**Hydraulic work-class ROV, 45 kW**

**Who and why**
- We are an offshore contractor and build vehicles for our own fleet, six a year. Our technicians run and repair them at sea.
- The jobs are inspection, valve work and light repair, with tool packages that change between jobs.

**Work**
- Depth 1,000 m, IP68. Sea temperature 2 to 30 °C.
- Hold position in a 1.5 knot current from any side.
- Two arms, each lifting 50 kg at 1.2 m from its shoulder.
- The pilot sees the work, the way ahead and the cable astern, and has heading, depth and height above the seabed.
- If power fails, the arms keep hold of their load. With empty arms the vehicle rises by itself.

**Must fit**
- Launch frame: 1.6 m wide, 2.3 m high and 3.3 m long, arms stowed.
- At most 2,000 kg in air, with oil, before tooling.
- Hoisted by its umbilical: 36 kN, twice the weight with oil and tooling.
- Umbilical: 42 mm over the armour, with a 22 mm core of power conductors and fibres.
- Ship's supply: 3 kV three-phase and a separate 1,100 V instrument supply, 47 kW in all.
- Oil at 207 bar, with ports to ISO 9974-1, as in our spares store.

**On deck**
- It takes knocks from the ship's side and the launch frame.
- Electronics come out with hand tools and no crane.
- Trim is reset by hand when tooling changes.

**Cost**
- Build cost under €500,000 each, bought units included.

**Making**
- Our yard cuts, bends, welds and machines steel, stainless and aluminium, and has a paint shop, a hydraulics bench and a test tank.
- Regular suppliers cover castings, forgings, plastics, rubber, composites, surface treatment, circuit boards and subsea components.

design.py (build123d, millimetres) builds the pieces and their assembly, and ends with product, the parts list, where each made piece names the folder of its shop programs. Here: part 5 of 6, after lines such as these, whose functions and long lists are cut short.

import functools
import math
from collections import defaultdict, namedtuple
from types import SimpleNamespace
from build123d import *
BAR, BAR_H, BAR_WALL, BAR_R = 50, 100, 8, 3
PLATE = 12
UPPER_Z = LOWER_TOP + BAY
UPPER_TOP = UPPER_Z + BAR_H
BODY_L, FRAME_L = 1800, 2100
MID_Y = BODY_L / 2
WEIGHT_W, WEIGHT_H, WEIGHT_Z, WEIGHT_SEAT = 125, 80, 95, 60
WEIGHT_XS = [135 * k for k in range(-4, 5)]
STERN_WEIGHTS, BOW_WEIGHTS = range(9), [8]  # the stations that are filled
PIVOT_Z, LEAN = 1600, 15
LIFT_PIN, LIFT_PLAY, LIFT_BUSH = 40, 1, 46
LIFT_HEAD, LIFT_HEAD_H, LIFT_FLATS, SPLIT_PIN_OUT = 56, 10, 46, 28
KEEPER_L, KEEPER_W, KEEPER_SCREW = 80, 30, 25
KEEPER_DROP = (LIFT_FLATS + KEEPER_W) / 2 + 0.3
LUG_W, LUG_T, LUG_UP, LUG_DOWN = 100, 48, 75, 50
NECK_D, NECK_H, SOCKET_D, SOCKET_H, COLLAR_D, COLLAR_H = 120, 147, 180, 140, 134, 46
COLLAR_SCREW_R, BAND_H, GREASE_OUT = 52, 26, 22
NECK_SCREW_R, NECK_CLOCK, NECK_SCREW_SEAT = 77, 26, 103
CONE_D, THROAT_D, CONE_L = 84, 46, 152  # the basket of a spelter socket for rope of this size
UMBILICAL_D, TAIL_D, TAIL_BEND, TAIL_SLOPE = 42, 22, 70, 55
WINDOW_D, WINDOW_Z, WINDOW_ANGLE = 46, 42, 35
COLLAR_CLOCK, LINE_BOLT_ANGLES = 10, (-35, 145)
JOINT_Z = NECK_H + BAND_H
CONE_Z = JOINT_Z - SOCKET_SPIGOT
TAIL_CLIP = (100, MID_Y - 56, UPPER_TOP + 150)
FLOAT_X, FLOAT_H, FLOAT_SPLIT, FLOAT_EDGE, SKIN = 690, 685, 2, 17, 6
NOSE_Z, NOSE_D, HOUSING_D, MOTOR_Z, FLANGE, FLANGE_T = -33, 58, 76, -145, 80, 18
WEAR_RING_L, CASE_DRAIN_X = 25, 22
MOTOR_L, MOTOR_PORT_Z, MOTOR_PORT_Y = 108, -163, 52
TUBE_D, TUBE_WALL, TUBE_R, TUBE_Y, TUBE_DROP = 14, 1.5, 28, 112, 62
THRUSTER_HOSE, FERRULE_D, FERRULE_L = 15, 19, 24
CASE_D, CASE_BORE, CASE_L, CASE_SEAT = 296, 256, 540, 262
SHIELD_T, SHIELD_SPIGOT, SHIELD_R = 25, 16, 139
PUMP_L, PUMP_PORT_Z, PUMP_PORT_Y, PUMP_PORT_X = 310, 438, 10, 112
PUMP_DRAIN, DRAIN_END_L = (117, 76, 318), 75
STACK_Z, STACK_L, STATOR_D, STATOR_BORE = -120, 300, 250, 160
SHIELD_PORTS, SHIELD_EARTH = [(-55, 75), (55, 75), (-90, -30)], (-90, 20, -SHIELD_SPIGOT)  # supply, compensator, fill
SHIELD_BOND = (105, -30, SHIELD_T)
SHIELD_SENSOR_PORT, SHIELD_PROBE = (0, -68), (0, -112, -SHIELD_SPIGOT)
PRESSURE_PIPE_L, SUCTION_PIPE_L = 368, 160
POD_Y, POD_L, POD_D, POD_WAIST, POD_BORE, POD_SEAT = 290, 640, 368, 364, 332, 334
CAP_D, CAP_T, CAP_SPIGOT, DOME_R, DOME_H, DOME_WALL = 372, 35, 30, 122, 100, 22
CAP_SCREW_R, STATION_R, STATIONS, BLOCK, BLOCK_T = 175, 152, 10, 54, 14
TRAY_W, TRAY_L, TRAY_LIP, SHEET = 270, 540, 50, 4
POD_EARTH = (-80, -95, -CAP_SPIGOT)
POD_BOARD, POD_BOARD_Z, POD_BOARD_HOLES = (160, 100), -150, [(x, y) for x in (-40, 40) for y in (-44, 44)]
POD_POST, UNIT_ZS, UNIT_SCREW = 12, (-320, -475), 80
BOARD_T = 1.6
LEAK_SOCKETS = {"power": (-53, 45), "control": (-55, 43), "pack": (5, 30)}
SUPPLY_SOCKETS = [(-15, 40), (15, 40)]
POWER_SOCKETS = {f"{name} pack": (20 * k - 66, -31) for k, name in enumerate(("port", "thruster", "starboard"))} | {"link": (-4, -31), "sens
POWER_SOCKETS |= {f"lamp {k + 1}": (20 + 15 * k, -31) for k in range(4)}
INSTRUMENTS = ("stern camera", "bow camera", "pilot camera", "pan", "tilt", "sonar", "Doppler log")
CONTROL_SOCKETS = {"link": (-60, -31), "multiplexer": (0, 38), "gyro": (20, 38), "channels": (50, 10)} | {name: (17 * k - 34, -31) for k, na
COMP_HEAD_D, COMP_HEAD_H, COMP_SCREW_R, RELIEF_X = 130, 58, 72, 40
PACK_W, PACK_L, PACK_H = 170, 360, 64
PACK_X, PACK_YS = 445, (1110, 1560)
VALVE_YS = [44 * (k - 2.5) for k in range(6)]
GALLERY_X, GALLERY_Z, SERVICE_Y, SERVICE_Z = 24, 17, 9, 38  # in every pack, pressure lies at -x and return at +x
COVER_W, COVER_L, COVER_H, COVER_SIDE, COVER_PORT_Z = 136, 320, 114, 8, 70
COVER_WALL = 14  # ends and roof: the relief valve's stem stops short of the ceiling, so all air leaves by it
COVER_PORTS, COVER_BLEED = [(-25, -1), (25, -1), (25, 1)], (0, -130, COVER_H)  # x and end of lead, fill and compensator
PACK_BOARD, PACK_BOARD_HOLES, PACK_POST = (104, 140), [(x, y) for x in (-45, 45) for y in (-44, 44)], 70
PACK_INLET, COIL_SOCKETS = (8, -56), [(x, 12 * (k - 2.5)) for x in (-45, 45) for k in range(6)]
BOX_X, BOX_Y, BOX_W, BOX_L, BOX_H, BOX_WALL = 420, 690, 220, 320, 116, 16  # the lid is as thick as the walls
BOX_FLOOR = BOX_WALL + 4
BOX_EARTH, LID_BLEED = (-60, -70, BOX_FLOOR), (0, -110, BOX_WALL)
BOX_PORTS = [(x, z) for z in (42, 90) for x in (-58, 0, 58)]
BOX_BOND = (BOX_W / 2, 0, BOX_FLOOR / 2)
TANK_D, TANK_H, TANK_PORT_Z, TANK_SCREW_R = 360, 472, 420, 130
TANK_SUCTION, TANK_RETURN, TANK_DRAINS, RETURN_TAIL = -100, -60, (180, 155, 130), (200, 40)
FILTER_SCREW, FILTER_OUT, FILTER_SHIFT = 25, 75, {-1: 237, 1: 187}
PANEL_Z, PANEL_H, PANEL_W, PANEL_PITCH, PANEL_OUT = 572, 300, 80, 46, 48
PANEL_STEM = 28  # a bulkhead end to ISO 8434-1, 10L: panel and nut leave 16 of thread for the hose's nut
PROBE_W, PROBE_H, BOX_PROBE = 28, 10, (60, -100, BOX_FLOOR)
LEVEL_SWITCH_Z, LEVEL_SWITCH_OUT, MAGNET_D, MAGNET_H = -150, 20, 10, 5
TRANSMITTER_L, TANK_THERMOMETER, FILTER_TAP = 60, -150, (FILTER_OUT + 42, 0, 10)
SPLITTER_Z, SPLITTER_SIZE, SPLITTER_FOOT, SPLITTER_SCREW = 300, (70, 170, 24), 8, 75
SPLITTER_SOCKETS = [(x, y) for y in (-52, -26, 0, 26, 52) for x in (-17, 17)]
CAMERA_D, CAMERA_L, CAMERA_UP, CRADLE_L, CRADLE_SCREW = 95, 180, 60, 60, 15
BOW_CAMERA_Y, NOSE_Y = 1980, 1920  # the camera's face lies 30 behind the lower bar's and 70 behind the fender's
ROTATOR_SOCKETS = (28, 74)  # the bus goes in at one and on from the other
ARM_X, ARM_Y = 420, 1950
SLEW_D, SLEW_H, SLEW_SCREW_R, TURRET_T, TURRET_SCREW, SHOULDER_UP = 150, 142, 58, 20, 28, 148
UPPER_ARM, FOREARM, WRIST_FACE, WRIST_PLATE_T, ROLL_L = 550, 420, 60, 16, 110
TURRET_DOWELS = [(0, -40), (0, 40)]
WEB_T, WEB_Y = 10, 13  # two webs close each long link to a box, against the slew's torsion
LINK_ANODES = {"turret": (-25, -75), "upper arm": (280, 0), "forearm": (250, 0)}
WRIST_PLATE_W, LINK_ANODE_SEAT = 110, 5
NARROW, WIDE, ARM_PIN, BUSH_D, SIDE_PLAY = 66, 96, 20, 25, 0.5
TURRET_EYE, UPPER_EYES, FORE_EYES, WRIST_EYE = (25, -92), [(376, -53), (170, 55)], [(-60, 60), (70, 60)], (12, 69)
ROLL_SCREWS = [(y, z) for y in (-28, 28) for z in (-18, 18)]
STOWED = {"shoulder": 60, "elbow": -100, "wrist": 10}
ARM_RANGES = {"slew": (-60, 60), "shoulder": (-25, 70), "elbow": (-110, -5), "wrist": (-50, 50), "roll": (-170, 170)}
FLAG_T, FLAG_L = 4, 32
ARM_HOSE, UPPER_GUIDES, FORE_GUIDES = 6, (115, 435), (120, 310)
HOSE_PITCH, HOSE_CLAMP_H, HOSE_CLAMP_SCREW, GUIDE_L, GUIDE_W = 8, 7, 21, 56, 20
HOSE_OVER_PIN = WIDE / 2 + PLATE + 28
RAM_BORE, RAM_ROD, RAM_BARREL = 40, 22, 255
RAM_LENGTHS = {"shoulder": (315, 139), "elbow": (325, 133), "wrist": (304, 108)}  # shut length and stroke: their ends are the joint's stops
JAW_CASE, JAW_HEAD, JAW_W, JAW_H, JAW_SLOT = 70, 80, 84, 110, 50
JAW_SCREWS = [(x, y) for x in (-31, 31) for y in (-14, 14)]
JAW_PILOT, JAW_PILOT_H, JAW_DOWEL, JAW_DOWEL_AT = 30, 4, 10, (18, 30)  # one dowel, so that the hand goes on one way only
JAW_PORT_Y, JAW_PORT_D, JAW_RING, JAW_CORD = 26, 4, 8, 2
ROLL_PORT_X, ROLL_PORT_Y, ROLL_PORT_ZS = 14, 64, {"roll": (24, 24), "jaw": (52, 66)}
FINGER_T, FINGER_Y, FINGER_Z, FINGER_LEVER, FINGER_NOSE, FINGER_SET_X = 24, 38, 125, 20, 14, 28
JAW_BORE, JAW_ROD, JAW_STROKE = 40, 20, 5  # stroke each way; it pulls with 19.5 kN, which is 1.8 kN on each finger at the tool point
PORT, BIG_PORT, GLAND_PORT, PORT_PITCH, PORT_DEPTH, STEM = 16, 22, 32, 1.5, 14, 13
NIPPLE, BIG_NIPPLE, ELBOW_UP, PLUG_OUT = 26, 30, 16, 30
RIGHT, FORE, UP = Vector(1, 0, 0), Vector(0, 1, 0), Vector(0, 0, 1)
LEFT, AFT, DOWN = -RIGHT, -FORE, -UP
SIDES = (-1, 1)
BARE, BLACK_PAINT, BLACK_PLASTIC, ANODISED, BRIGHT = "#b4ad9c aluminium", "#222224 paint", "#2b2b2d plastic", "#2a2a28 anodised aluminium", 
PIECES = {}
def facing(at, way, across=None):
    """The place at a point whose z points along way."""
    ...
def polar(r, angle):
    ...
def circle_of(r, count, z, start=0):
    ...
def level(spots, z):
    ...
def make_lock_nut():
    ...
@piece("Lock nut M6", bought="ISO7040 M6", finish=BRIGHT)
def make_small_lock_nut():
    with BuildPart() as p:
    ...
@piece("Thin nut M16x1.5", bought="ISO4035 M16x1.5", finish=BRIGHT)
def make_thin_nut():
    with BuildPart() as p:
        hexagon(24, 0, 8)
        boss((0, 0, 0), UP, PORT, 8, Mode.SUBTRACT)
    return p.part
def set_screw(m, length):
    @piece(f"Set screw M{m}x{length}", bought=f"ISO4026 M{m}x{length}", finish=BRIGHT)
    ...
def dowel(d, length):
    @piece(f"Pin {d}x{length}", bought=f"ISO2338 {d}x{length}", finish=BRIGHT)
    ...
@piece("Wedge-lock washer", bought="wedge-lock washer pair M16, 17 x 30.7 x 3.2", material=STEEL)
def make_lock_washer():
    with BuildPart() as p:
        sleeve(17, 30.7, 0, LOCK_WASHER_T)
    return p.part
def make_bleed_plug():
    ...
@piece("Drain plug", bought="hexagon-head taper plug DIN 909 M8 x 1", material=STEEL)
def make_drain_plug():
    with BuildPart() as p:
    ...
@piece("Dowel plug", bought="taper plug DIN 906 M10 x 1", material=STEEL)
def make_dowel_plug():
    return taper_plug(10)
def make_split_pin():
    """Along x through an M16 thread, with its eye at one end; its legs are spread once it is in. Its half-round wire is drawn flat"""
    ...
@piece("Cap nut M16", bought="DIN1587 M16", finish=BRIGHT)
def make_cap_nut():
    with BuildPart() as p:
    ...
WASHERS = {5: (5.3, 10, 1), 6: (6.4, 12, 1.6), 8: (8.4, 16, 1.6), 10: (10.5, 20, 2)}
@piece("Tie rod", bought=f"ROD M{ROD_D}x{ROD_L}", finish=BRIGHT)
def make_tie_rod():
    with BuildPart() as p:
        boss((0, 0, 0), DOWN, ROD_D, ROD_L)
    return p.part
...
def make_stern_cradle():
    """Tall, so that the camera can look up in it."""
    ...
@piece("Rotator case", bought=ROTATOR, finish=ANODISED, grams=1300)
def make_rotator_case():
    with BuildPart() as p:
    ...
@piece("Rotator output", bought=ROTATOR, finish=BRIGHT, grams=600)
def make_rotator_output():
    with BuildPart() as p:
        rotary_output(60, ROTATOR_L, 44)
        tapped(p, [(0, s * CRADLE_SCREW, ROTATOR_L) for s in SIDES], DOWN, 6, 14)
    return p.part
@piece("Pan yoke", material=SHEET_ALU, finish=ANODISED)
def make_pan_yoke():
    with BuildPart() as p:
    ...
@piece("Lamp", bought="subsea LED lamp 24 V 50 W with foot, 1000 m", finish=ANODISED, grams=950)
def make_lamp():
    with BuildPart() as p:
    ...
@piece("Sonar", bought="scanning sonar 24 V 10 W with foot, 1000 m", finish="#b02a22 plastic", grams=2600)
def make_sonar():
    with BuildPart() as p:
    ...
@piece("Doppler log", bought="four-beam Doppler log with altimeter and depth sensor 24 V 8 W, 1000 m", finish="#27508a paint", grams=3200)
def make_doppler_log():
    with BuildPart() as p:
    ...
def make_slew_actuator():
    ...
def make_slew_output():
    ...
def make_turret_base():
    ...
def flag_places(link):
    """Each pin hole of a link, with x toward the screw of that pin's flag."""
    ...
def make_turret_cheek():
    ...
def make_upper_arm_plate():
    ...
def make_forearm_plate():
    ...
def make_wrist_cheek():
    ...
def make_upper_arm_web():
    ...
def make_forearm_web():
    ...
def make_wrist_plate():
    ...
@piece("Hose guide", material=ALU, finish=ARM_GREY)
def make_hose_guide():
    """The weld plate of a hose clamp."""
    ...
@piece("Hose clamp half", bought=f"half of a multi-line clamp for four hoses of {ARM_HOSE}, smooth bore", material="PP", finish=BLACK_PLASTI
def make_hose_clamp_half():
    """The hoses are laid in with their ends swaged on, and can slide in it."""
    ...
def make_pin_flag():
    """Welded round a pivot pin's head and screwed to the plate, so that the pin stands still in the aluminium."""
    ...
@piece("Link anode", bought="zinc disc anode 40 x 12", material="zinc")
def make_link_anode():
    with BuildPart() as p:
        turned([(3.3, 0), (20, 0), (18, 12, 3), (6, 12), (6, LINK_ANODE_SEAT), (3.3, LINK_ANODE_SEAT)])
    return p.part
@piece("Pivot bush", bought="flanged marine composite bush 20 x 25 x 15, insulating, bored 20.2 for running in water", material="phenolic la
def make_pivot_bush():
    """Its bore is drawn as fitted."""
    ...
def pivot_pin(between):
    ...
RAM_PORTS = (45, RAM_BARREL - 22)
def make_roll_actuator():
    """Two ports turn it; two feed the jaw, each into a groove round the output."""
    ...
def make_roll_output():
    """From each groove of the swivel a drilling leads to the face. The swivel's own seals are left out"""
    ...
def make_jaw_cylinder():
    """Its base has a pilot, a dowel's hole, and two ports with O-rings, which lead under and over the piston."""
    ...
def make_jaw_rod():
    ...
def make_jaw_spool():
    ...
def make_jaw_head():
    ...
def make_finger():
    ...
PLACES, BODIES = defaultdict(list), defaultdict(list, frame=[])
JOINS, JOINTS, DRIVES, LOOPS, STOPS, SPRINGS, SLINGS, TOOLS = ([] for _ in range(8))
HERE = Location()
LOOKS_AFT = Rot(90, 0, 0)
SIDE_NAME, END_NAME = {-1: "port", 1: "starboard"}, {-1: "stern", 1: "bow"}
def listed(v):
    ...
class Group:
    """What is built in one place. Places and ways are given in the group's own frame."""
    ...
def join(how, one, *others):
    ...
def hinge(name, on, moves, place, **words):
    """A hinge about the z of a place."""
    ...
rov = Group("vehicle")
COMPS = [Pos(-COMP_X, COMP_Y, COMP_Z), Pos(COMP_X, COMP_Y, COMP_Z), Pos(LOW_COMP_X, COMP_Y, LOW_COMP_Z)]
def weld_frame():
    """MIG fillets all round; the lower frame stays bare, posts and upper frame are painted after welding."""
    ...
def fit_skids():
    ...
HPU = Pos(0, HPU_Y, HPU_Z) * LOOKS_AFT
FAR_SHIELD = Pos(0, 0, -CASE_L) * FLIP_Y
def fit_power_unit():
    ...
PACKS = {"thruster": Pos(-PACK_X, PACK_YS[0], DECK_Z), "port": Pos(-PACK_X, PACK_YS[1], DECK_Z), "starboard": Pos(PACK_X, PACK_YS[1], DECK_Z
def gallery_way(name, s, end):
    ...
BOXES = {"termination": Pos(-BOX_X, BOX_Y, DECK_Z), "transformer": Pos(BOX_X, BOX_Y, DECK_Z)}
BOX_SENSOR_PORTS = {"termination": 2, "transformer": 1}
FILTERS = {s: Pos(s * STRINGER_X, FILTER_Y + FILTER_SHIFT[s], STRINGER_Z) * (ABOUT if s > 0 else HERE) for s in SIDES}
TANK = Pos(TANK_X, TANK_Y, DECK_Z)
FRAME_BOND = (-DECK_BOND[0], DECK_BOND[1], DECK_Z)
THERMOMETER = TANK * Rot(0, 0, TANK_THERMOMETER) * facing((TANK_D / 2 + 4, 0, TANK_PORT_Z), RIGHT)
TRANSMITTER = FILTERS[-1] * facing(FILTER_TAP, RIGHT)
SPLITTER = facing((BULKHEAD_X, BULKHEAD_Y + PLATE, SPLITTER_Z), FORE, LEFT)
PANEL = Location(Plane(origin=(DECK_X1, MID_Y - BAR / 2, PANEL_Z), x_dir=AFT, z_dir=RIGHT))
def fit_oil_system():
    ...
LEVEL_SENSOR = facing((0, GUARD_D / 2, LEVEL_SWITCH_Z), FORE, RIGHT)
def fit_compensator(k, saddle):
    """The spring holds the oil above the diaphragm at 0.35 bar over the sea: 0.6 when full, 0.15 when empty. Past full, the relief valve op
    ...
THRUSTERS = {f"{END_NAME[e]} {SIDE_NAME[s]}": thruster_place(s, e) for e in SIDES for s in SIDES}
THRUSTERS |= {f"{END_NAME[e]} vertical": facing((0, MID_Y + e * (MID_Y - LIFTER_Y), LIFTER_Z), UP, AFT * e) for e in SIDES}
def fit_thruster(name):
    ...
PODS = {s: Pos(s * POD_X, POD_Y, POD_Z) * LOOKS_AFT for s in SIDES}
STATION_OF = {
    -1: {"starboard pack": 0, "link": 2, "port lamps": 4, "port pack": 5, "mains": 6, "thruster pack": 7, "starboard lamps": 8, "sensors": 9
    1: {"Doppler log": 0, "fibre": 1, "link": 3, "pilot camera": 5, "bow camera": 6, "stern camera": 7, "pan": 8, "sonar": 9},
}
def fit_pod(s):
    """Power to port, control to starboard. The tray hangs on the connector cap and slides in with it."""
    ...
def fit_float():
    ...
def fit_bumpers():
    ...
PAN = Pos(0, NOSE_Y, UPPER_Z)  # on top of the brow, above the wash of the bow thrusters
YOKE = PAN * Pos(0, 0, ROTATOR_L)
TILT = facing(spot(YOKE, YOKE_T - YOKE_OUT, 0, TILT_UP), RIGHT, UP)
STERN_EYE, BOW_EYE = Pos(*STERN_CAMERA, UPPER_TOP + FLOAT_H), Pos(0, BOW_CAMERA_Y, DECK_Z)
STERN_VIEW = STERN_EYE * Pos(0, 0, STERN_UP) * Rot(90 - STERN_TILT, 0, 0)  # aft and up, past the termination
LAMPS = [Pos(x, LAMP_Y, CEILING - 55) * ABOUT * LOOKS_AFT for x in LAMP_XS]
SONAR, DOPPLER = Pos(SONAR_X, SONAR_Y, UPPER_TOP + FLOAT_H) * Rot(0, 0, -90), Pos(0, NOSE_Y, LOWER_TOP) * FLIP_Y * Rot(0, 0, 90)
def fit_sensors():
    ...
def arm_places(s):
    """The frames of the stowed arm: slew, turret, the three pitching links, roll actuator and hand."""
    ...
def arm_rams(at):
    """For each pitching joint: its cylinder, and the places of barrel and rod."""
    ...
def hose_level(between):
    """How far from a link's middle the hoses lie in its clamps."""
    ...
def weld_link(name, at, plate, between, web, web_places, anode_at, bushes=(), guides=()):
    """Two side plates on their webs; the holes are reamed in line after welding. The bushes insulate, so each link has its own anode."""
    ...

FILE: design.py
def fit_arm(s):
    name, at = SIDE_NAME[s], arm_places(s)
    turret, upper, fore, wrist, hand = (f"{name} {link}" for link in ("turret", "upper arm", "forearm", "wrist", "hand"))
    outboard = lambda link, between: facing((*LINK_ANODES[link], s * (between / 2 + PLATE)), UP * s)
    boxed = lambda x: [Pos(x, k * WEB_Y) for k in SIDES]
    base, face = at.turret.inverse() * at.slew * Pos(0, 0, SLEW_H + TURRET_T / 2), Pos(WRIST_FACE + WRIST_PLATE_T / 2, 0)
    links = {
        turret: weld_link(turret, at.turret, make_turret_cheek, WIDE, make_turret_base, [base], outboard("turret", WIDE)),
        upper: weld_link(upper, at.upper, make_upper_arm_plate, NARROW, make_upper_arm_web, boxed(UPPER_ARM / 2), outboard("upper arm", NARROW), (0, UPPER_ARM), UPPER_GUIDES),
        fore: weld_link(fore, at.fore, make_forearm_plate, WIDE, make_forearm_web, boxed(FOREARM / 2 + 15), outboard("forearm", WIDE), guides=FORE_GUIDES),
        wrist: weld_link(wrist, at.wrist, make_wrist_cheek, NARROW, make_wrist_plate, [face], face * facing((0, -WRIST_PLATE_W / 2, 0), AFT), (0,)),
    }

    jaw = Group(f"{name} jaw", at.hand, hand)
    grip = jaw.unit(make_jaw_cylinder, make_jaw_rod, HERE, f"{name} jaw rod")
    jaw.put(o_ring(JAW_RING, JAW_CORD), [Pos(0, k * JAW_PORT_Y, 0.3 * JAW_CORD) for k in SIDES], DOWN, 20)  # 90 Shore; the oil parts the faces with 5 kN, the screws close them with 60
    jaw.put(make_jaw_spool, HERE, UP, 30, f"{name} jaw rod")
    head = jaw.put(make_jaw_head, Pos(0, 0, JAW_CASE), UP, 90)
    JOINTS.append({"name": f"{name} jaw", "type": "slide", "on": hand, "moves": f"{name} jaw rod", "at": jaw.point(0, 0, 35), "axis": jaw.way(UP), "range": [-JAW_STROKE, JAW_STROKE]})
    for k, word in ((1, "upper"), (-1, "lower")):
        finger, pivot = f"{name} {word} finger", Location(Plane(origin=(0, k * FINGER_Y, FINGER_Z), x_dir=UP, z_dir=LEFT * k))
        jaw.put(make_finger, pivot * Pos(0, 0, -FINGER_T / 2), FORE * k, 60, finger)
        jaw.put(dowel(12, 80), pivot * Pos(0, 0, -40), RIGHT, 90)
        jaw.fittings(set_screw(6, 16), [(FINGER_SET_X, k * FINGER_Y, FINGER_Z + 6 + 16)], UP)
        hinge(finger, hand, finger, at.hand * pivot)
        LOOPS.append({"between": [f"{name} jaw rod", finger], "type": "slot", "at": jaw.point(0, k * (FINGER_Y - FINGER_LEVER), FINGER_Z), "axis": jaw.way(RIGHT), "along": jaw.way(FORE)})

    nose = links[wrist]
    roll = nose.unit(make_roll_actuator, make_roll_output, at.wrist.inverse() * at.roll, hand, RIGHT)
    nose.screws(10, 30, [(WRIST_FACE, y, z) for y, z in ROLL_SCREWS], LEFT)
    join("press", roll[1], nose.put(dowel(JAW_DOWEL, 20), at.wrist.inverse() * at.hand * Pos(*JAW_DOWEL_AT, -7), RIGHT, 20, hand))
    nose.mount(jaw, RIGHT)
    nose.screws(8, 160, [spot(at.wrist.inverse() * at.hand, x, y, JAW_CASE + JAW_HEAD - 9) for x, y in JAW_SCREWS], RIGHT, hand)

    arm = Group(f"{name} arm", HERE)
    slew = arm.unit(make_slew_actuator, make_slew_output, at.slew, turret)
    join("press", slew[1], *arm.put(dowel(12, 24), [at.slew * Pos(x, y, SLEW_H - 12) for x, y in TURRET_DOWELS], UP, 20, turret))
    arm.mount(links[turret], UP)
    arm.screws(12, 40, [spot(at.slew, *p) for p in circle_of(TURRET_SCREW * math.sqrt(2), 4, SLEW_H + TURRET_T, 45)], UP, turret)

    forks = {turret: (at.turret, "turret"), upper: (at.upper, "upper arm"), fore: (at.fore, "forearm"), wrist: (at.wrist, "wrist")}

    def pin(centre, between, body):
        """From outboard, with its flag; the nut goes on inboard."""
        (frame, link), out, reach = forks[body], RIGHT * s, between / 2 + PLATE
        k, hole = min(enumerate(frame * place for place in flag_places(link)), key=lambda pair: (pair[1].position - centre).length)
        flagged = Group(f"{body} pin {k + 1}", facing(centre + out * reach, out, hole.x_axis.direction), body)
        join("weld", flagged.put(pivot_pin(between)), flagged.put(make_pin_flag, HERE, UP, 20))  # TIG
        arm.mount(flagged, out, between + 50)
        arm.screws(8, 14, [spot(flagged.at, FLAG_L, 0, FLAG_T)], out, body)
        arm.put(make_lock_nut, facing(centre - out * reach, -out), -out, 30, body)

    # Torques: what the cylinder lifts at 207 bar on its shortest lever; the peak is at the port reliefs' setting.
    chain = (("shoulder", turret, upper, at.upper, turret, 1250), ("elbow", upper, fore, at.fore, fore, 630), ("wrist", fore, wrist, at.wrist, fore, 600))
    for joint, parent, child, place, holder, torque in chain:
        arm.mount(links[child], place.x_axis.direction, 160)
        pin(place.position, WIDE, holder)
        hinge(f"{name} {joint}", parent, child, place, range=[end - STOWED[joint] for end in ARM_RANGES[joint]])
    for joint, parent, child, place, holder, torque in chain:
        (barrel, rod), barrel_at, rod_at = arm_rams(at)[joint]
        title, (base, eye) = f"{name} {joint}", (NARROW, WIDE) if joint == "elbow" else (WIDE, NARROW)
        by = arm.unit(barrel, rod, barrel_at, f"{title} rod", barrel_at.y_axis.direction, 120, rod_at, f"{title} barrel")
        pin(barrel_at.position, base, parent)
        pin(rod_at.position, eye, child)
        hinge(f"{title} barrel", parent, f"{title} barrel", barrel_at)
        length, (shut, stroke) = (rod_at.position - barrel_at.position).length, RAM_LENGTHS[joint]
        JOINTS.append({"name": f"{title} stroke", "type": "slide", "on": f"{title} barrel", "moves": f"{title} rod", "at": listed(spot(barrel_at, RAM_BARREL - 10, 0, 0)), "axis": listed(barrel_at.x_axis.direction), "range": [shut - length, shut + stroke - length]})
        LOOPS.append({"between": [f"{title} rod", child], "at": listed(rod_at.position), "axis": listed(RIGHT)})
        DRIVES.append({"joint": title, "by": by, "rated": torque, "peak": round(1.1 * torque), "speed": 30, "brake": True})
    rov.mount(arm, FORE, 200)
    rov.screws(12, 30, [spot(at.slew, *p) for p in circle_of(SLEW_SCREW_R, 6, -PLATE)], DOWN)
    hinge(f"{name} slew", "frame", turret, at.slew * Pos(0, 0, SLEW_H - 20), range=list(ARM_RANGES["slew"]))
    hinge(f"{name} roll", wrist, hand, at.hand * Pos(0, 0, -20), range=list(ARM_RANGES["roll"]))
    DRIVES.append({"joint": f"{name} slew", "by": slew, "rated": 900, "peak": 990, "speed": 30, "brake": True})
    DRIVES.append({"joint": f"{name} roll", "by": roll, "rated": 180, "peak": 200, "speed": 90, "brake": True})
    DRIVES.append({"joint": f"{name} jaw", "by": grip, "rated": 19500, "peak": 21400, "speed": 10, "brake": True})
    TOOLS.append({"on": head, "at": jaw.point(0, 0, FINGER_Z + 105), "payload_kg": 50})


PIVOT = Pos(0, MID_Y, PIVOT_Z)
SOCKET = PIVOT * Rot(0, -LEAN, 0) * Pos(0, 0, LUG_UP)


def fit_termination(stop):
    """It leans on its stop on deck, and swings upright when the umbilical lifts."""
    head, top = Group("termination", SOCKET, "termination"), NECK_H + SOCKET_H
    neck = head.put(make_termination_neck)
    lug = head.put(make_termination_lug, Pos(0, 0, -(LUG_UP + LUG_DOWN) / 2), DOWN)
    join("weld", neck, lug)
    join("press", lug, head.put(make_lift_bush, Pos(0, 0, -LUG_UP) * LOOKS_AFT, AFT, 60))
    potted = Group("potted socket", SOCKET, "termination")
    join("glue", potted.put(make_termination_socket), potted.put(make_armour_pot, in_place="poured"))
    head.mount(potted, UP)
    head.screws(10, 120, circle_of(NECK_SCREW_R, 8, JOINT_Z + NECK_SCREW_SEAT, NECK_CLOCK), UP)  # they yield at 280 kN
    head.put(make_termination_collar, Pos(0, 0, top), UP)
    head.screws(10, 50, circle_of(COLLAR_SCREW_R, 4, top + 35, COLLAR_CLOCK), UP)
    for angle in LINE_BOLT_ANGLES:  # for the lugs of a handling line
        head.screws(12, 20, [(*polar(COLLAR_D / 2, angle), top + COLLAR_H / 2)], Vector(*polar(1, angle)), standard="ISO4017")
    head.fittings(make_grease_elbow, [(SOCKET_D / 2, 0, NECK_H + BAND_H / 2)], RIGHT, DOWN)
    rov.mount(head, UP, 160)
    face = BAR / 2 + PLATE
    rov.put(make_lift_pin, PIVOT * facing((0, -face, 0), AFT, RIGHT), AFT, 120)
    rov.put(make_pin_keeper, PIVOT * Pos(0, -face - LIFT_HEAD_H / 2, -KEEPER_DROP), AFT, 30)
    rov.screws(8, 20, [spot(PIVOT, s * KEEPER_SCREW, -face - LIFT_HEAD_H, -KEEPER_DROP) for s in SIDES], AFT)
    rov.put(make_plate_washer, PIVOT * facing((0, face + LIFT_PLAY, 0), FORE), FORE, 40)
    rov.put(make_lock_nut, PIVOT * facing((0, face + LIFT_PLAY + 6, 0), FORE), FORE, 30)
    rov.put(make_split_pin, PIVOT * facing((0, face + LIFT_PLAY + SPLIT_PIN_OUT, 0), FORE, RIGHT), LEFT, 40)
    hinge("lean", "frame", "termination", PIVOT * Rot(-90, 0, 0), range=[0, 2 * LEAN], holds_by="load")
    STOPS.extend({"joint": "lean", "at": end, "between": [lug, stop]} for end in (0, 2 * LEAN))


def fit_trim():
    """The lead sets it level in the sea and about 10 kg light; weights come off as tooling goes on."""
    for y, way, xs in ((BAR, FORE, STERN_WEIGHTS), (FRAME_L - BAR, AFT, BOW_WEIGHTS)):
        seats = [Vector(WEIGHT_XS[k], y, WEIGHT_Z) for k in xs]
        for at in seats:
            rov.put(make_trim_weight, facing(at, way, RIGHT), path=[way * (WEIGHT_H + 10), Vector(-0.05 * at.X, 0, 0) + way, DOWN * 140])
            rov.screws_on_washers(8, 70, [at + way * WEIGHT_SEAT], way, [way * 25, DOWN * 110])


def assemble():
    stop, saddles = weld_frame()
    fit_skids()
    fit_compensator(2, saddles[2])
    fit_power_unit()
    for k in (0, 1):
        fit_compensator(k, saddles[k])
    fit_oil_system()
    for name in THRUSTERS:
        fit_thruster(name)
    for s in SIDES:
        fit_pod(s)
    fit_float()
    fit_bumpers()
    fit_sensors()
    for s in SIDES:
        fit_arm(s)
    fit_termination(stop)
    fit_trim()


assemble()


# ======================================================================== hoses and cables

# Pressure hoses are of the compact kind (EN 857 2SC, ISO 18752), and none is bent tighter than its size allows:
# DN20 and DN16 to a radius of 120 and 170, DN12 to 130, DN10 and DN8 to 90.
SWAGED = 40  # straight length in a swaged end; the pump's hose alone curves right up to its filter

# How far each run goes straight out of its first end, its corners, and how far it comes straight into its last
ROUTES = {
    "suction": (175, (440, 375, 370), 42),
    "pressure": (164, (-605, 315, 280), 20),
    "filtered": (88, (-420, 1245, 500), 72),
    "arms' pressure": (334, 68),
    "arms' return": (372, 56),
    "port arm's pressure": (48, (-15, 1810, 190), 103),
    "port arm's return": (50, (25, 1825, 175), 107),
    "return": (95, (-45, 620, 495), (455, 390, 475), 146),
    "to the reservoir": (57, 201),
    "pump drain": (5, (105, 210, 660), (105, 280, 690), (100, 905, 585), 46),
    "link": (47, (-375, 70, 1095), (-295, 115, 885), (-290, 85, 775), (330, 85, 785), (640, 110, 630), (360, 120, 1065), 56),

    "fibre": (45, (625, 10, 895), (395, 320, 790), (275, 565, 570), (-395, 440, 530), 161),
    "mains": (91, (-250, 110, 1015), (-245, 225, 875), (-270, 580, 875), (-265, 470, 595), (335, 515, 530), 141),
    "instrument supply": (231, (-340, 515, 530), (615, 540, 530), (595, 365, 390), (545, 315, 225), (835, 110, 115), (445, 90, 250), (340, 350, 385), 66),
    "motor supply": (499, (-440, 775, 465), 182),
    "tail": (77, (-60, 845, 840), (-280, 530, 755), 97),
    "motor oil": (22, (60, 330, 700), (10, 315, 580), (65, 930, 590), 116),
    "stern camera": (150, (168, 50, 960), (168, 50, 1585), (178, 465, 1553), (230, 1235, 1552), 50),
    "bow camera": (119, (325, 340, 790), (230, 1590, 160), 12),
    "pilot camera": (105, (240, 260, 950), (260, 945, 810), (200, 1380, 735), 27),
    "pan": (727, (330, 990, 650), (190, 1600, 775), (80, 1840, 890), 28),
    "sonar": (50, (225, 275, 775), (125, 475, 835), (85, 1480, 835), 111),
    "Doppler log": (59, (610, 300, 870), (525, 650, 785), (-115, 1580, 245), (-155, 1885, 185), 45),
    "fill": (156, 97),
    "motor fill": (10, (300, 1000, 485), 51),
    "cover fill": (28, (595, 1055, 355), 11),
    "box fill": (45, 97),
    "port lamps": (194, (-575, 305, 820), (-560, 910, 820), 162),
    "port outer lamp": (40, 40),
    "starboard lamps": (59, (-225, 310, 785), (-130, 460, 820), (-130, 855, 845), (155, 1410, 845), 11),
    "starboard outer lamp": (38, 39),
    "thruster pack": (116, (-375, 450, 610), 39),
    "thruster pack oil": (42, (-200, 390, 400), (-285, 435, 805), (-160, 410, 680), 131),
    "port pack": (12, (-645, 50, 1030), (-545, 200, 855), (-570, 705, 790), 27),
    "port pack oil": (60, (-365, 555, 310), (-350, 1640, 310), (-350, 1790, 300), 74),
    "starboard pack": (73, (-260, 300, 790), (-15, 610, 545), (295, 1240, 325), 18),
    "starboard pack oil": (79, (-130, 440, 515), (215, 1115, 510), 160),
    "termination box oil": (126, (45, 450, 620), 47),
    "transformer box oil": (56, (375, 430, 735), (215, 410, 595), 60),
    "stern port A": (143, (-525, 860, 390), 106),
    "stern port B": (148, (-150, 875, 270), 166),
    "stern port drain": (67, (-40, 960, 490), 45),
    "stern vertical A": (364, (-10, 360, 705), (-145, 705, 475), 122),
    "stern vertical B": (417, (-40, 375, 735), (-160, 700, 410), 170),
    "stern vertical drain": (51, (60, 265, 825), (160, 945, 820), 82),
    "stern starboard A": (171, (370, 420, 435), (-20, 640, 485), 126),
    "stern starboard B": (114, (435, 495, 365), (-100, 875, 515), 113),
    "stern starboard drain": (37, (580, 690, 680), 288),
    "bow starboard A": (126, (165, 1170, 335), 180),
    "bow starboard B": (115, (230, 1220, 260), 55),
    "bow starboard drain": (272, 225),
    "bow vertical A": (252, 121),
    "bow vertical B": (228, (140, 1610, 615), 107),
    "bow vertical drain": (28, (110, 1540, 735), 16),
    "bow port A": (127, 127),
    "bow port B": (115, 501),
    "bow port drain": (132, (-240, 1310, 750), 31),
    "sensors": (65, (-225, 255, 730), (115, 560, 735), 41),
    "oil level": (37, (385, 945, 635), 23),
    "oil temperature": (91, (150, 640, 340), 15),
    "oil pressure": (15, (-65, 525, 455), 28),
    "motor sensors": (44, (145, 1145, 255), (150, 640, 270), 20),
    "termination probe": (63, (0, 505, 440), 28),
    "transformer probe": (38, (375, 485, 235), 38),
    "level 1": (15, (30, 450, 415), 27),
    "level 2": (15, (210, 510, 375), 18),
    "level 3": (15, (-365, 435, 225), (10, 495, 440), 18),
}

Tip = namedtuple("Tip", "body at way")
Lead = namedtuple("Lead", "d finish start end swaged", defaults=[0])
HOSE, TAN, ORANGE, EARTH = "#1c1c1e rubber", "#b07a3c rubber", "#e8551e rubber", "#8fb82a rubber"


def tip(place, at, way, body="frame"):
    """A terminal or a clip, and the way that points out of it."""
    return Tip(body, spot(place, *at), (spot(place, *way) - place.position).normalized())


def bent(d, start, route, end, swaged=0):
    """Points on a run that leaves and arrives square, is straight in its swaged ends, and has its corners rounded to ten diameters at most."""
    corners = [start.at, start.at + start.way * route[0], *map(Vector, route[1:-1]), end.at + end.way * route[-1], end.at]
    legs = [b - a for a, b in zip(corners, corners[1:])]
    ways = [leg.normalized() for leg in legs]
    turns = [0, *(math.radians(a.get_angle(b)) for a, b in zip(ways, ways[1:])), 0]
    free = [leg.length - swaged * (k in (0, len(legs) - 1)) for k, leg in enumerate(legs)]
    room = [length / (math.tan(a / 2) + math.tan(b / 2) + 1e-9) for length, a, b in zip(free, turns, turns[1:])]
    points = [start]
    for k in range(1, len(legs)):
        if turns[k] > 0.02:
            r, steps = min(room[k - 1], room[k], 10 * d), math.ceil(turns[k] / 1.1)
            along, inward = ways[k - 1], (ways[k] - ways[k - 1] * ways[k].dot(ways[k - 1])).normalized()
            for angle in (turns[k] * n / steps for n in range(steps + 1)):
                at = corners[k] + along * r * (math.sin(angle) - math.tan(turns[k] / 2)) + inward * r * (1 - math.cos(angle))
                if min((at - points[-1].at).length, (at - end.at).length) > d / 4:
                    points.append(Tip(start.body, at, along * math.cos(angle) + inward * math.sin(angle)))
    return [*points, end._replace(way=-end.way)]


def cable(d, finish, points):
    return {"d": d, "finish": finish, "through": [[body, [round(c, 2) + 0 for c in at], listed(way)] for body, at, way in points]}


def inner_wire(d, finish, place, start, route, end):
    """A wire inside a housing, in that housing's frame."""
    corners = [spot(place, *corner) for corner in route[1:-1]]
    return cable(d, finish, bent(d, tip(place, *start), (route[0], *corners, route[-1]), tip(place, *end)))


def station(k, z):
    return (*polar(STATION_R, 360 * k / STATIONS), z)


ROUND_THE_TRAY = (100, (-TRAY_W / 2 - 12, 40, -80), (-TRAY_W / 2 - 12, -30, -80), 40)
POD_EARTHS = [(-1, "mains", (82, 22)), (-1, "link", ROUND_THE_TRAY), (1, "link", ROUND_THE_TRAY)]
THRUSTER_STATIONS = ("stern port", "stern vertical", "stern starboard", "bow starboard", "bow vertical", "bow port")
SPLITTER_LEADS = ("transformer probe", "motor sensors", "oil level", "level 3", "oil temperature", "termination probe", "oil pressure", "level 1", "sensors", "level 2")
HEAD_CLIP = tip(HERE, (100, NOSE_Y + 30, UPPER_Z), DOWN)


def leads():
    """The hoses and leads that lie fast on the frame, by their two ends. Cable ties, and the tees where several share a port, are left out"""
    pod = lambda s, name: tip(PODS[s], station(STATION_OF[s][name], CAP_T + PLUG_OUT), UP)
    box = lambda name, k, out=PLUG_OUT: tip(BOXES[name], (BOX_PORTS[k][0], -BOX_L / 2 - out, BOX_PORTS[k][1]), AFT)
    gallery = lambda name, s, e: tip(PACKS[name], Vector(s * GALLERY_X, e * (PACK_L / 2 + ELBOW_UP), GALLERY_Z) + gallery_way(name, s, e) * BIG_NIPPLE, gallery_way(name, s, e))
    cover = lambda name, k, out: tip(PACKS[name], (COVER_PORTS[k][0], COVER_PORTS[k][1] * (COVER_L / 2 + out), PACK_H + COVER_PORT_Z), FORE * COVER_PORTS[k][1])
    panel = lambda k: tip(PANEL, (PANEL_OUT, (2.5 - k) * PANEL_PITCH, SHEET - PANEL_STEM), DOWN)
    strainer = lambda s, e: tip(FILTERS[s], (FILTER_OUT, -75 * s * e, 0), AFT * s * e)
    tank = lambda angle, out=30: tip(TANK * Rot(0, 0, angle), (TANK_D / 2 + out, 0, TANK_PORT_Z), RIGHT)
    pump = lambda s, out: tip(HPU, (s * (PUMP_PORT_X + out), PUMP_PORT_Y, PUMP_PORT_Z), RIGHT * s)
    shield = lambda k, out: tip(HPU * FAR_SHIELD, (*SHIELD_PORTS[k], SHIELD_T + out), UP)
    comp = lambda k: tip(COMPS[k], (0, 0, COMP_HEAD_H + NIPPLE), UP)
    camera = lambda at: tip(at, (0, -CAMERA_L / 2 - 20, CAMERA_UP), AFT)
    lamp = lambda k: tip(LAMPS[k], (0, 0, -62), DOWN)
    pressure, back = SIDES  # the galleries of a pack
    table = {
        "suction": Lead(50, "#57534e rubber", pump(1, SUCTION_PIPE_L), tank(TANK_SUCTION, 40)),
        "pressure": Lead(34, HOSE, pump(-1, PRESSURE_PIPE_L), strainer(-1, -1)),
        "filtered": Lead(26, HOSE, strainer(-1, 1), gallery("thruster", pressure, 1), SWAGED),
        "arms' pressure": Lead(20, HOSE, gallery("thruster", pressure, -1), gallery("starboard", pressure, -1), SWAGED),
        "arms' return": Lead(20, HOSE, gallery("starboard", back, -1), gallery("thruster", back, 1), SWAGED),
        "port arm's pressure": Lead(18, HOSE, gallery("starboard", pressure, 1), gallery("port", pressure, 1), SWAGED),
        "port arm's return": Lead(18, HOSE, gallery("port", back, 1), gallery("starboard", back, 1), SWAGED),
        "return": Lead(26, HOSE, gallery("thruster", back, -1), strainer(1, -1), SWAGED),
        "to the reservoir": Lead(26, HOSE, strainer(1, 1), tip(TANK, (*polar(RETURN_TAIL[0], TANK_RETURN), TANK_PORT_Z - RETURN_TAIL[1]), DOWN), SWAGED),
        "pump drain": Lead(20, HOSE, tip(HPU, Vector(PUMP_DRAIN) + FORE * DRAIN_END_L, FORE), tank(TANK_DRAINS[0])),
        "link": Lead(26, TAN, pod(-1, "link"), pod(1, "link")),
        "fibre": Lead(26, "#8f6238 rubber", pod(1, "fibre"), box("termination", 4)),
        "mains": Lead(24, "#d2b052 rubber", pod(-1, "mains"), box("transformer", 3)),
        "instrument supply": Lead(22, ORANGE, box("termination", 1), box("transformer", 4)),
        "motor supply": Lead(20, ORANGE, box("termination", 3), shield(0, PLUG_OUT)),
        "tail": Lead(TAIL_D, TAN, tip(HERE, TAIL_CLIP, DOWN), box("termination", 0)),
        "motor oil": Lead(6, BRIGHT, comp(0), shield(1, NIPPLE)),
        "stern camera": Lead(8, HOSE, pod(1, "stern camera"), tip(STERN_VIEW, (0, 0, -CAMERA_L / 2 - 20), DOWN)),
        "bow camera": Lead(10, "#cdbf8e rubber", pod(1, "bow camera"), camera(BOW_EYE)),
        "pilot camera": Lead(8, "#3d8fd1 rubber", pod(1, "pilot camera"), HEAD_CLIP),
        "pan": Lead(8, HOSE, pod(1, "pan"), tip(PAN, (0, -58, ROTATOR_SOCKETS[0]), AFT)),
        "sonar": Lead(8, "#9b9ca0 rubber", pod(1, "sonar"), tip(SONAR, (0, -58, 30), AFT)),
        "Doppler log": Lead(8, HOSE, pod(1, "Doppler log"), tip(DOPPLER, (0, -76, 30), AFT)),
        "fill": Lead(12, HOSE, panel(5), tank(TANK_DRAINS[0])),
        "motor fill": Lead(8, HOSE, panel(4), shield(2, NIPPLE)),
        "cover fill": Lead(8, HOSE, panel(3), cover("starboard", 1, NIPPLE)),
        "box fill": Lead(8, HOSE, panel(2), box("transformer", 2, NIPPLE)),
    }
    for s in SIDES:
        side = SIDE_NAME[s]
        table[f"{side} lamps"] = Lead(8, "#4b4b4e rubber", pod(-1, f"{side} lamps"), lamp(1 + (s > 0)))
        table[f"{side} outer lamp"] = Lead(8, "#4b4b4e rubber", lamp(1 + (s > 0)), lamp(3 * (s > 0)))
    for name in PACKS:
        table[f"{name} pack"] = Lead(12, "#4b4b4e rubber" if name == "port" else HOSE, pod(-1, f"{name} pack"), cover(name, 0, PLUG_OUT))
        table[f"{name} pack oil"] = Lead(8, HOSE, comp(2), cover(name, 2, NIPPLE))
    for name in BOXES:
        table[f"{name} box oil"] = Lead(8, HOSE, comp(1), box(name, 5, NIPPLE))
    senders = {
        "sensors": (10, "#d2b052 rubber", pod(-1, "sensors")),
        "oil level": (6, HOSE, tip(TANK, (0, 0, TANK_H + 40), UP)),
        "oil temperature": (6, HOSE, tip(THERMOMETER, (0, 0, TRANSMITTER_L), UP)),
        "oil pressure": (6, HOSE, tip(TRANSMITTER, (0, 0, TRANSMITTER_L), UP)),
        "motor sensors": (6, HOSE, tip(HPU * FAR_SHIELD, (*SHIELD_SENSOR_PORT, SHIELD_T + PLUG_OUT), UP)),
        **{f"{name} probe": (6, HOSE, box(name, k)) for name, k in BOX_SENSOR_PORTS.items()},
        **{f"level {k + 1}": (4, HOSE, tip(at * LEVEL_SENSOR, (0, 0, LEVEL_SWITCH_OUT), UP)) for k, at in enumerate(COMPS)},
    }
    for name, at in zip(SPLITTER_LEADS, level(SPLITTER_SOCKETS, SPLITTER_SIZE[2] + PLUG_OUT)):
        table[name] = Lead(*senders[name], tip(SPLITTER, at, UP))
    for name, ports in zip(THRUSTER_STATIONS, service_ports()):
        for s, (at, way) in zip(SIDES, ports):
            motor = ((0, s * TUBE_Y, MOTOR_PORT_Z - TUBE_DROP - FERRULE_L), DOWN) if "vertical" in name else ((-BIG_NIPPLE, s * (MOTOR_PORT_Y + ELBOW_UP), MOTOR_PORT_Z), LEFT)
            valve = (at + way * NIPPLE, way) if s > 0 else (at + way * ELBOW_UP + UP * BIG_NIPPLE, UP)
            table[f"{name} {'AB'[s > 0]}"] = Lead(THRUSTER_HOSE, HOSE, tip(THRUSTERS[name], *motor), tip(PACKS["thruster"], *valve), SWAGED)
        table[f"{name} drain"] = Lead(THRUSTER_HOSE, HOSE, tip(THRUSTERS[name], (CASE_DRAIN_X, 0, MOTOR_Z - MOTOR_L - 14), DOWN), tank(TANK_DRAINS[1 + name.startswith("bow")]))
    return table


def umbilical():
    """The armoured cable, cut off where it leaves for the surface, and its core: through the pot, out of the neck's window and down the float's well."""
    out, drop = polar(TAIL_BEND, TAIL_SLOPE)
    out, (fall, run) = TAIL_BEND - out, polar(1, TAIL_SLOPE)
    slant, straight, plane = Vector(run, 0, -fall), 45, SOCKET * Rot(0, 0, WINDOW_ANGLE)
    knee, bend = Vector(out, 0, CONE_Z - drop), Vector(out, 0, -drop)
    core = [((0, 0, CONE_Z + CONE_L), DOWN), ((0, 0, CONE_Z), DOWN), (knee, slant), (knee + slant * straight, slant), (knee + slant * straight + bend, DOWN)]
    tail = [tip(plane, at, way, "termination") for at, way in core]
    tail += [tip(HERE, (105, MID_Y + 52, UPPER_TOP + FLOAT_H - 180), (0, -0.1, -1)), tip(HERE, TAIL_CLIP, DOWN)]
    rising = [tip(SOCKET, (0, 0, z), UP, "termination") for z in (CONE_Z + CONE_L, NECK_H + SOCKET_H + 15)]
    leaving = [tip(SOCKET, (-x, 0, NECK_H + SOCKET_H + z), (-slope, 0, 1), "termination") for x, z, slope in ((32, 108, 0.75), (152, 225, 1.2))]
    return [cable(UMBILICAL_D, "#c79c68 rubber", rising + leaving), cable(TAIL_D, TAN, tail)]


def pod_wires(s):
    """From each connector to its socket; those from under the tray come up past its edge. The leak probe's twin lead ends at the foot of the tray's ring."""
    on_board = lambda at: ((at[0], POD_POST + BOARD_T, POD_BOARD_Z - at[1]), FORE)
    on_unit = lambda k, x, height: ((x, height + 10, UNIT_ZS[k] + 45), FORE)
    if s < 0:
        units = [on_unit(k, -40, 60) for k in (0, 1)]
        ends = {name: [on_board(at)] for name, at in POWER_SOCKETS.items()} | {"mains": units}
        ends |= {"port lamps": ends["lamp 1"] + ends["lamp 2"], "starboard lamps": ends["lamp 3"] + ends["lamp 4"]}
        links = [(on_unit(k, 30 * k, 60), on_board(at)) for k, at in enumerate(SUPPLY_SOCKETS)]
    else:
        ends = {name: [on_board(at)] for name, at in CONTROL_SOCKETS.items()} | {"fibre": [on_unit(0, 50, 50)]}
        ends["pan"] += ends["tilt"]
        for k, name in enumerate(INSTRUMENTS[:3]):
            ends[name].append(on_unit(0, 14 * k - 50, 50))
        links = [(on_unit(0, 0, 50), *ends["multiplexer"]), (on_unit(0, 30, 50), *ends["channels"]), (on_unit(1, 20, 85), *ends["gyro"])]
    wires = [inner_wire(5, "red rubber", PODS[s], start, (118 - start[0][1], 118 - end[0][1]), end) for start, end in links]
    for name, k in STATION_OF[s].items():
        x, y, z = station(k, CAP_T - STEM)
        back, edge = -52 - 5 * (k % 5), math.copysign(TRAY_W / 2 + 12, x)
        round_edge = [(edge, -30, back)] * (y < -1) + [(edge, 40, back)] * (y < 1)
        wires += [inner_wire(4, "white rubber", PODS[s], ((x, y, z), DOWN), (z - back, *round_edge, 40), end) for end in ends[name]]
    down_edge = [(-TRAY_W / 2 - 12, y, POD_BOARD_Z - 60) for y in (40, -30)]
    return wires + [inner_wire(2, "white rubber", PODS[s], on_board(LEAK_SOCKETS["control" if s > 0 else "power"]), (26, *down_edge, 40), ((0, 8 - POD_BORE / 2, -CAP_SPIGOT - TRAY_L), UP))]


def pack_wires(name):
    """From the connector to the board, and from the board round its edges to the coils. The leak probe is a twin lead, bared where water would gather."""
    at, top, edge = PACKS[name], PACK_H + PACK_POST + BOARD_T, PACK_BOARD[0] / 2 + 4
    coil_x, coil_z = (11, 54) if name == "thruster" else (51, 46)
    wires = [inner_wire(4, "white rubber", at, ((COVER_PORTS[0][0], STEM - COVER_L / 2, PACK_H + COVER_PORT_Z), FORE), (25, 20), ((*PACK_INLET, top), UP))]
    for (x, y), valve_y in zip(COIL_SOCKETS, VALVE_YS * 2):
        s = math.copysign(1, x)
        for pin, finish in ((-1.25, "red rubber"), (1.25, "black rubber")):
            route = (15, (s * edge, valve_y + pin, top + 15), edge - coil_x)
            wires.append(inner_wire(1, finish, at, ((x, y + pin, top), UP), route, ((s * coil_x, valve_y + 4 * pin, PACK_H + coil_z), RIGHT * s)))
    wall = COVER_L / 2 - COVER_WALL
    return wires + [inner_wire(2, "white rubber", at, ((*LEAK_SOCKETS["pack"], top), UP), (18, (0, wall - 8, top + 18), 8), ((0, wall, PACK_H + 4), AFT))]


def box_wires():
    """Inside the termination box, the transformer box and the motor."""
    inlet = lambda k: ((BOX_PORTS[k][0], STEM - BOX_L / 2, BOX_PORTS[k][1]), FORE)
    wires = [inner_wire(6, "red rubber", BOXES["termination"], inlet(k), (45, 35), ((28 * (n - 2.5), 7, BOX_FLOOR + 45), UP)) for k, n in ((0, 0), (3, 1), (1, 3), (4, 4))]
    for k, angle in ((3, -110), (4, -90)):
        x, y = polar(90, angle)
        wires.append(inner_wire(6, "red rubber", BOXES["transformer"], inlet(k), (35, 25), ((x, y + 45, 70), (x, y, 0))))
    probe = (Vector(BOX_PROBE) + Vector(-PROBE_W / 2, 0, PROBE_H / 2), LEFT)
    wires += [inner_wire(2, "white rubber", BOXES[name], inlet(k), (12, 24), probe) for name, k in BOX_SENSOR_PORTS.items()]
    sensors = {(52, 14): (Vector(SHIELD_PROBE) + Vector(10, 0, -PROBE_H), DOWN), (42, 14): ((-30, -95, STACK_L - STACK_Z - CASE_L + 60), UP)}  # water probe, Pt1000
    wires += [inner_wire(2, "white rubber", HPU * FAR_SHIELD, ((*SHIELD_SENSOR_PORT, SHIELD_T - STEM), DOWN), route, end) for route, end in sensors.items()]
    winding = tip(HPU, (55, 75, STACK_Z - STACK_L - 60), DOWN)
    return [*wires, cable(10, "red rubber", [tip(HPU * FAR_SHIELD, (*SHIELD_PORTS[0], SHIELD_T - STEM), DOWN), winding._replace(way=-winding.way)])]


def earth_wires():
    """From the earth core of each power lead to the one earth screw in that housing, and from the motor's to the stator's core.
    Straps bond the termination box, the end shield and the motor's casing to the frame, and so to its earth blocks. Their seats are masked from the anodising."""
    on_head = lambda at, way: (Vector(at) + way * (WASHERS[6][2] + 6), way)
    inlet = lambda k: ((BOX_PORTS[k][0], STEM - BOX_L / 2, BOX_PORTS[k][1]), FORE)
    shield, frame = HPU * FAR_SHIELD, tip(HERE, *on_head(FRAME_BOND, UP))
    wires = [inner_wire(3, EARTH, BOXES[name], inlet(k), (30, 16), on_head(BOX_EARTH, UP)) for name, ks in (("termination", (0, 1, 3)), ("transformer", (3, 4))) for k in ks]
    wires.append(inner_wire(3, EARTH, shield, ((*SHIELD_PORTS[0], SHIELD_T - STEM), DOWN), (58, 22), on_head(SHIELD_EARTH, DOWN)))
    wires.append(inner_wire(3, EARTH, shield, ((5 - STATOR_D / 2, 0, STACK_L - STACK_Z - CASE_L), UP), (68, 12), on_head(SHIELD_EARTH, DOWN)))
    wires += [inner_wire(3, EARTH, PODS[s], (station(STATION_OF[s][lead], CAP_T - STEM), DOWN), route, on_head(POD_EARTH, DOWN)) for s, lead, route in POD_EARTHS]
    outside, flange = tip(shield, *on_head(SHIELD_BOND, UP)), tip(shield, (SHIELD_R, 0, SHIELD_T + 8), UP)
    straps = [(tip(BOXES["termination"], *on_head(BOX_BOND, RIGHT)), (18, 30), frame), (outside, (65, 60), frame), (outside, (22, 22), flange)]
    return wires + [cable(5, EARTH, bent(5, *strap)) for strap in straps]


def head_leads():
    """Service loops of the pan and tilt head."""
    high, tail = TILT.position.Z, NOSE_Y - CAMERA_L / 2 - 20
    to_tilt = [tip(PAN, (0, -58, ROTATOR_SOCKETS[1]), AFT), tip(PAN, (-75, -40, ROTATOR_SOCKETS[1]), FORE)]
    to_tilt += [tip(YOKE, (-85, 90, 10), (0, 0.5, 1), "camera yoke"), tip(TILT, (0, -58, ROTATOR_SOCKETS[1]), FORE, "camera yoke")]
    to_camera = [HEAD_CLIP._replace(way=-HEAD_CLIP.way), tip(HERE, (90, NOSE_Y, high), AFT, "camera yoke")]
    to_camera += [tip(HERE, (x, y, high), way, "camera") for x, y, way in ((90, tail, AFT), (45, tail - 45, LEFT), (0, tail, FORE))]
    return [cable(8, HOSE, to_tilt), cable(8, "#3d8fd1 rubber", to_camera)]


def arm_hoses(s):
    """Six pairs, one hose of each on either side of the links. They lie side by side in the clamps, and pass over each joint's pin, where bending takes next to no length."""
    name, at, hoses = SIDE_NAME[s], arm_places(s), []
    rams = arm_rams(at)
    for lane, (function, ports) in enumerate(zip(("slew", "shoulder", "elbow", "wrist", "roll", "jaw"), service_ports()[::-1])):
        for side, (port_at, way) in zip(SIDES, ports):
            start, out = tip(PACKS[name], port_at + way * NIPPLE, way), 28 + 8 * lane
            row, z = HOSE_PITCH * (3.5 - lane), side * HOSE_OVER_PIN
            alongside = ((start.at + start.way * out).X, PACK_YS[1] + 180 - 6 * lane, start.at.Z)
            clamped = lambda link, xs, between, body: [tip(link, (x + k * GUIDE_W / 2, row, side * hose_level(between)), RIGHT, f"{name} {body}") for x in xs for k in SIDES]
            over_pin = lambda link, angle, body: tip(link * Rot(0, 0, angle), (0, row, z), RIGHT, f"{name} {body}")
            if function == "slew":
                hoses.append(cable(ARM_HOSE, HOSE, bent(ARM_HOSE, start, (out, alongside, 45), tip(at.slew, (0, -SLEW_D / 2 - 12, 65 + 20 * side), AFT))))
                continue
            clip_x = s * ARM_X + side * (79 + 7 * lane)
            clip = ((clip_x, ARM_Y + TURRET_EYE[0], start.at.Z - 20), (0, -1, -0.1)) if function == "shoulder" else ((clip_x, ARM_Y, start.at.Z), AFT)
            points = bent(ARM_HOSE, start, (out, alongside, 40 if function == "shoulder" else 90), tip(HERE, *clip))
            if function == "shoulder":
                points.append(tip(at.turret, (*TURRET_EYE, z), (1, 0.15, 0), f"{name} turret"))
            else:
                points += [tip(at.turret, (-25 - row, -70, z), FORE, f"{name} turret"), over_pin(at.turret, 40, "turret")]
                points += clamped(at.upper, UPPER_GUIDES[: 1 + (lane > 2)], NARROW, "upper arm")
            if lane > 2:
                points.append(over_pin(at.fore, 45, "forearm"))
            if function in rams:
                barrel, port_x, body = rams[function][1], RAM_PORTS[side > 0], f"{name} {function} barrel"
                across = z * barrel.z_axis.direction.X
                if function != "shoulder":
                    points.append(tip(barrel, (0, 0, across), (1, 1, 0), body))
                points.append(tip(barrel, (port_x - 10 - 50 * (side > 0), 82, across / 2), (0.3 + (side > 0), 0.2, -math.copysign(1, across)), body))
                points.append(tip(barrel, (port_x, 37, 0), AFT, body))
            else:
                x, port_z = -side * ROLL_PORT_X, ROLL_PORT_ZS[function][side < 0]
                points += [*clamped(at.fore, FORE_GUIDES, WIDE, "forearm"), over_pin(at.wrist, 12, "wrist")]
                points += [tip(at.roll, (-z * 0.65, 105, port_z - 12), (side, 0.3, 0.4), f"{name} wrist"), tip(at.roll, (x, ROLL_PORT_Y, port_z), AFT, f"{name} wrist")]
            hoses.append(cable(ARM_HOSE, HOSE, points))
    return hoses


# Supply rails
#   3 kV three-phase, 12 A: umbilical - termination box - "motor supply" - pump motor. The stop button in the cabin opens its contactor.
#   1100 V, 1.4 A: umbilical - termination box - "instrument supply" - transformer.
#   230 V, 6 A: transformer - "mains" - two DC supplies in the port pod.
#   Earth: the umbilical's earth core, on to a screw in each box, the motor, both pods and the frame. A breaker and an insulation monitor in the cabin guard both supplies.
#   24 V, 50 A: both DC supplies - power board, which fuses each outlet; 23 A is drawn at most.
#   Oil at 207 bar, 106 l/min: reservoir - "suction" - pump - "pressure" - filter - thruster pack, and on from it the arms' packs - "return" - filter - reservoir.
#   Oil at 0.35 bar over the sea: one compensator each for the motor, the two boxes and the three valve covers. Each is filled from the panel, bled at its top, and relieved at 1 bar.
# Drivers and inputs
#   Six thruster motors: a servo valve each in the thruster pack, hoses A and B, and a drain of 10 bore to the reservoir, which loses under 0.2 bar when cold.
#   Slew, shoulder, elbow, wrist, roll and jaw of each arm: a proportional valve each in that side's pack, and a pair of hoses; check valves hold the load.
#   Valve coils, 0.8 A, and servo coils, 20 mA: the pack's driver board, with 24 V and an RS-485 line of its own from the power board; without orders it centres every valve.
#   Lamps, 2.1 A each: four switches on the power board, by "port lamps" and "starboard lamps".
#   Sensors of the power system: each by the lead of its name to the splitter, and on by "sensors" to an input of its own on the power board, which gives them a fused 24 V, 0.1 A.
#     4 to 20 mA: "oil pressure", "oil temperature". Switches: "oil level" of the reservoir, "level 1" to "level 3" of the compensators.
#     Water in the oil: "termination probe", "transformer probe" and "motor sensors", which also brings the winding's Pt1000.
#   Pan and tilt, 1.3 A each, with their own drivers, brakes and encoders: controller board, by "pan" and the loop from one to the other.
#   Cameras, sonar, Doppler log, gyro: fused on the controller board, each by the lead of its name; each has its own isolated channel of the multiplexer, and goes up by "fibre".
#   The controller board has its 24 V, and reaches the power board, by "link".
def cables():
    laid = [cable(d, finish, bent(d, start, ROUTES[name], end, swaged)) for name, (d, finish, start, end, swaged) in leads().items()]
    inside = [wire for s in SIDES for wire in pod_wires(s)] + [wire for name in PACKS for wire in pack_wires(name)] + box_wires() + earth_wires()
    return umbilical() + laid + head_leads() + arm_hoses(-1) + arm_hoses(1) + inside

def entry(make):
    """A piece's line in the parts list."""
    make()
    standard = make.words.get("bought", "").split(" ")[0].startswith(("ISO", "DIN", "ROD", "ORING"))
    threads = [{**t, "from": listed(t["from"]), "to": listed(t["to"])} for t in make.threads]
    return {**make.words, **({"threads": threads} if threads and not standard else {})}


def compensated():
    """The walls that hold oil, which the relief valves keep to one bar over the sea."""
    titles = ("Oil box", "Box lid", "Valve cover", "Cover pane", "Motor casing", "End shield", "Bell housing", "Compensator head", "Compensator body")
    return [f"{title}-{k + 1}" for title in titles for k in range(len(PLACES[title]))]


def show():
    arms = lambda **moves: {f"{side} {joint}": value for side in SIDE_NAME.values() for joint, value in moves.items()}
    running = lambda turns: {"pump": 360 * turns, **{f"{name} propeller": 360 * turns for name in THRUSTERS}}
    return [
        {"move": {**running(2), "lean": LEAN, "pan": 35, "tilt": -25}, "seconds": 1.5},
        {"move": {**running(4), **arms(shoulder=-40, elbow=60, wrist=-30, jaw=JAW_STROKE), "port slew": -12, "starboard slew": 12, "pan": 0}, "seconds": 2},
        {"move": {**running(5), **arms(roll=90, jaw=-JAW_STROKE)}, "seconds": 1},
        {"move": {**running(7), **arms(shoulder=0, elbow=0, wrist=0, roll=0, slew=0), "tilt": 0}, "seconds": 2},
    ]


if __name__ == "__main__":
    assembly = Compound(
        children=[
            *[at * make_lower_end_bar() for at in PLACES["Lower end bar"]],  # Lower end bar
            *[at * make_lower_side_rail() for at in PLACES["Lower side rail"]],  # Lower side rail
            *[at * make_lower_cross_member() for at in PLACES["Lower cross member"]],  # Lower cross member
            *[at * make_post() for at in PLACES["Post"]],  # Post
            *[at * make_stringer() for at in PLACES["Stringer"]],  # Stringer
            *[at * make_upper_end_bar() for at in PLACES["Upper end bar"]],  # Upper end bar
            *[at * make_rail_block() for at in PLACES["Rail block"]],  # Rail block
            *[at * make_upper_side_rail() for at in PLACES["Upper side rail"]],  # Upper side rail
            *[at * make_upper_cross_member() for at in PLACES["Upper cross member"]],  # Upper cross member
            *[at * make_lift_post() for at in PLACES["Lift post"]],  # Lift post
            *[at * make_lift_plate() for at in PLACES["Lift plate"]],  # Lift plate
            *[at * make_lean_stop() for at in PLACES["Lean stop"]],  # Lean stop
            *[at * make_pod_fork() for at in PLACES["Pod fork"]],  # Pod fork
            *[at * make_bulkhead_plate() for at in PLACES["Bulkhead plate"]],  # Bulkhead plate
            *[at * make_inner_rail() for at in PLACES["Inner rail"]],  # Inner rail
            *[at * make_clamp_tab() for at in PLACES["Clamp tab"]],  # Clamp tab
            *[at * make_pump_tray() for at in PLACES["Pump tray"]],  # Pump tray
            *[at * make_motor_rail() for at in PLACES["Motor rail"]],  # Motor rail
            *[at * make_earth_block() for at in PLACES["Earth block"]],  # Earth block
            *[at * make_side_deck() for at in PLACES["Side deck"]],  # Side deck
            *[at * make_compensator_bar() for at in PLACES["Compensator bar"]],  # Compensator bar
            *[at * make_short_bar() for at in PLACES["Short bar"]],  # Short bar
            *[at * make_clamp_saddle() for at in PLACES["Clamp saddle"]],  # Clamp saddle
            *[at * make_porch_plate() for at in PLACES["Porch plate"]],  # Porch plate
            *[at * make_stern_plate() for at in PLACES["Stern plate"]],  # Stern plate
            *[at * make_pillar() for at in PLACES["Pillar"]],  # Pillar
            *[at * make_pillar_pad() for at in PLACES["Pillar pad"]],  # Pillar pad
            *[at * make_pillar_knee() for at in PLACES["Pillar knee"]],  # Pillar knee
            *[at * make_thruster_plate() for at in PLACES["Thruster plate"]],  # Thruster plate
            *[at * make_brow_plate() for at in PLACES["Brow plate"]],  # Brow plate
            *[at * make_skid() for at in PLACES["Skid"]],  # Skid

            *[at * PIECES["Washer M8"]() for at in PLACES["Washer M8"]],  # Washer M8
            *[at * PIECES["Screw M8x35"]() for at in PLACES["Screw M8x35"]],  # Screw M8x35
            *[at * make_anode() for at in PLACES["Anode"]],  # Anode
            *[at * PIECES["Screw M8x20"]() for at in PLACES["Screw M8x20"]],  # Screw M8x20
            *[at * PIECES["Bolt M10x20"]() for at in PLACES["Bolt M10x20"]],  # Bolt M10x20
            *[at * make_compensator_body() for at in PLACES["Compensator body"]],  # Compensator body
            *[at * make_compensator_spring() for at in PLACES["Compensator spring"]],  # Compensator spring
            *[at * make_compensator_piston() for at in PLACES["Compensator piston"]],  # Compensator piston
            *[at * make_level_magnet() for at in PLACES["Level magnet"]],  # Level magnet
            *[at * make_level_sensor() for at in PLACES["Level sensor"]],  # Level sensor
            *[at * make_diaphragm() for at in PLACES["Diaphragm"]],  # Diaphragm
            *[at * make_compensator_head() for at in PLACES["Compensator head"]],  # Compensator head
            *[at * PIECES["Screw M5x20"]() for at in PLACES["Screw M5x20"]],  # Screw M5x20
            *[at * PIECES["Hose adaptor M16"]() for at in PLACES["Hose adaptor M16"]],  # Hose adaptor M16
            *[at * make_relief_valve() for at in PLACES["Relief valve"]],  # Relief valve
            *[at * make_bleed_plug() for at in PLACES["Bleed plug"]],  # Bleed plug
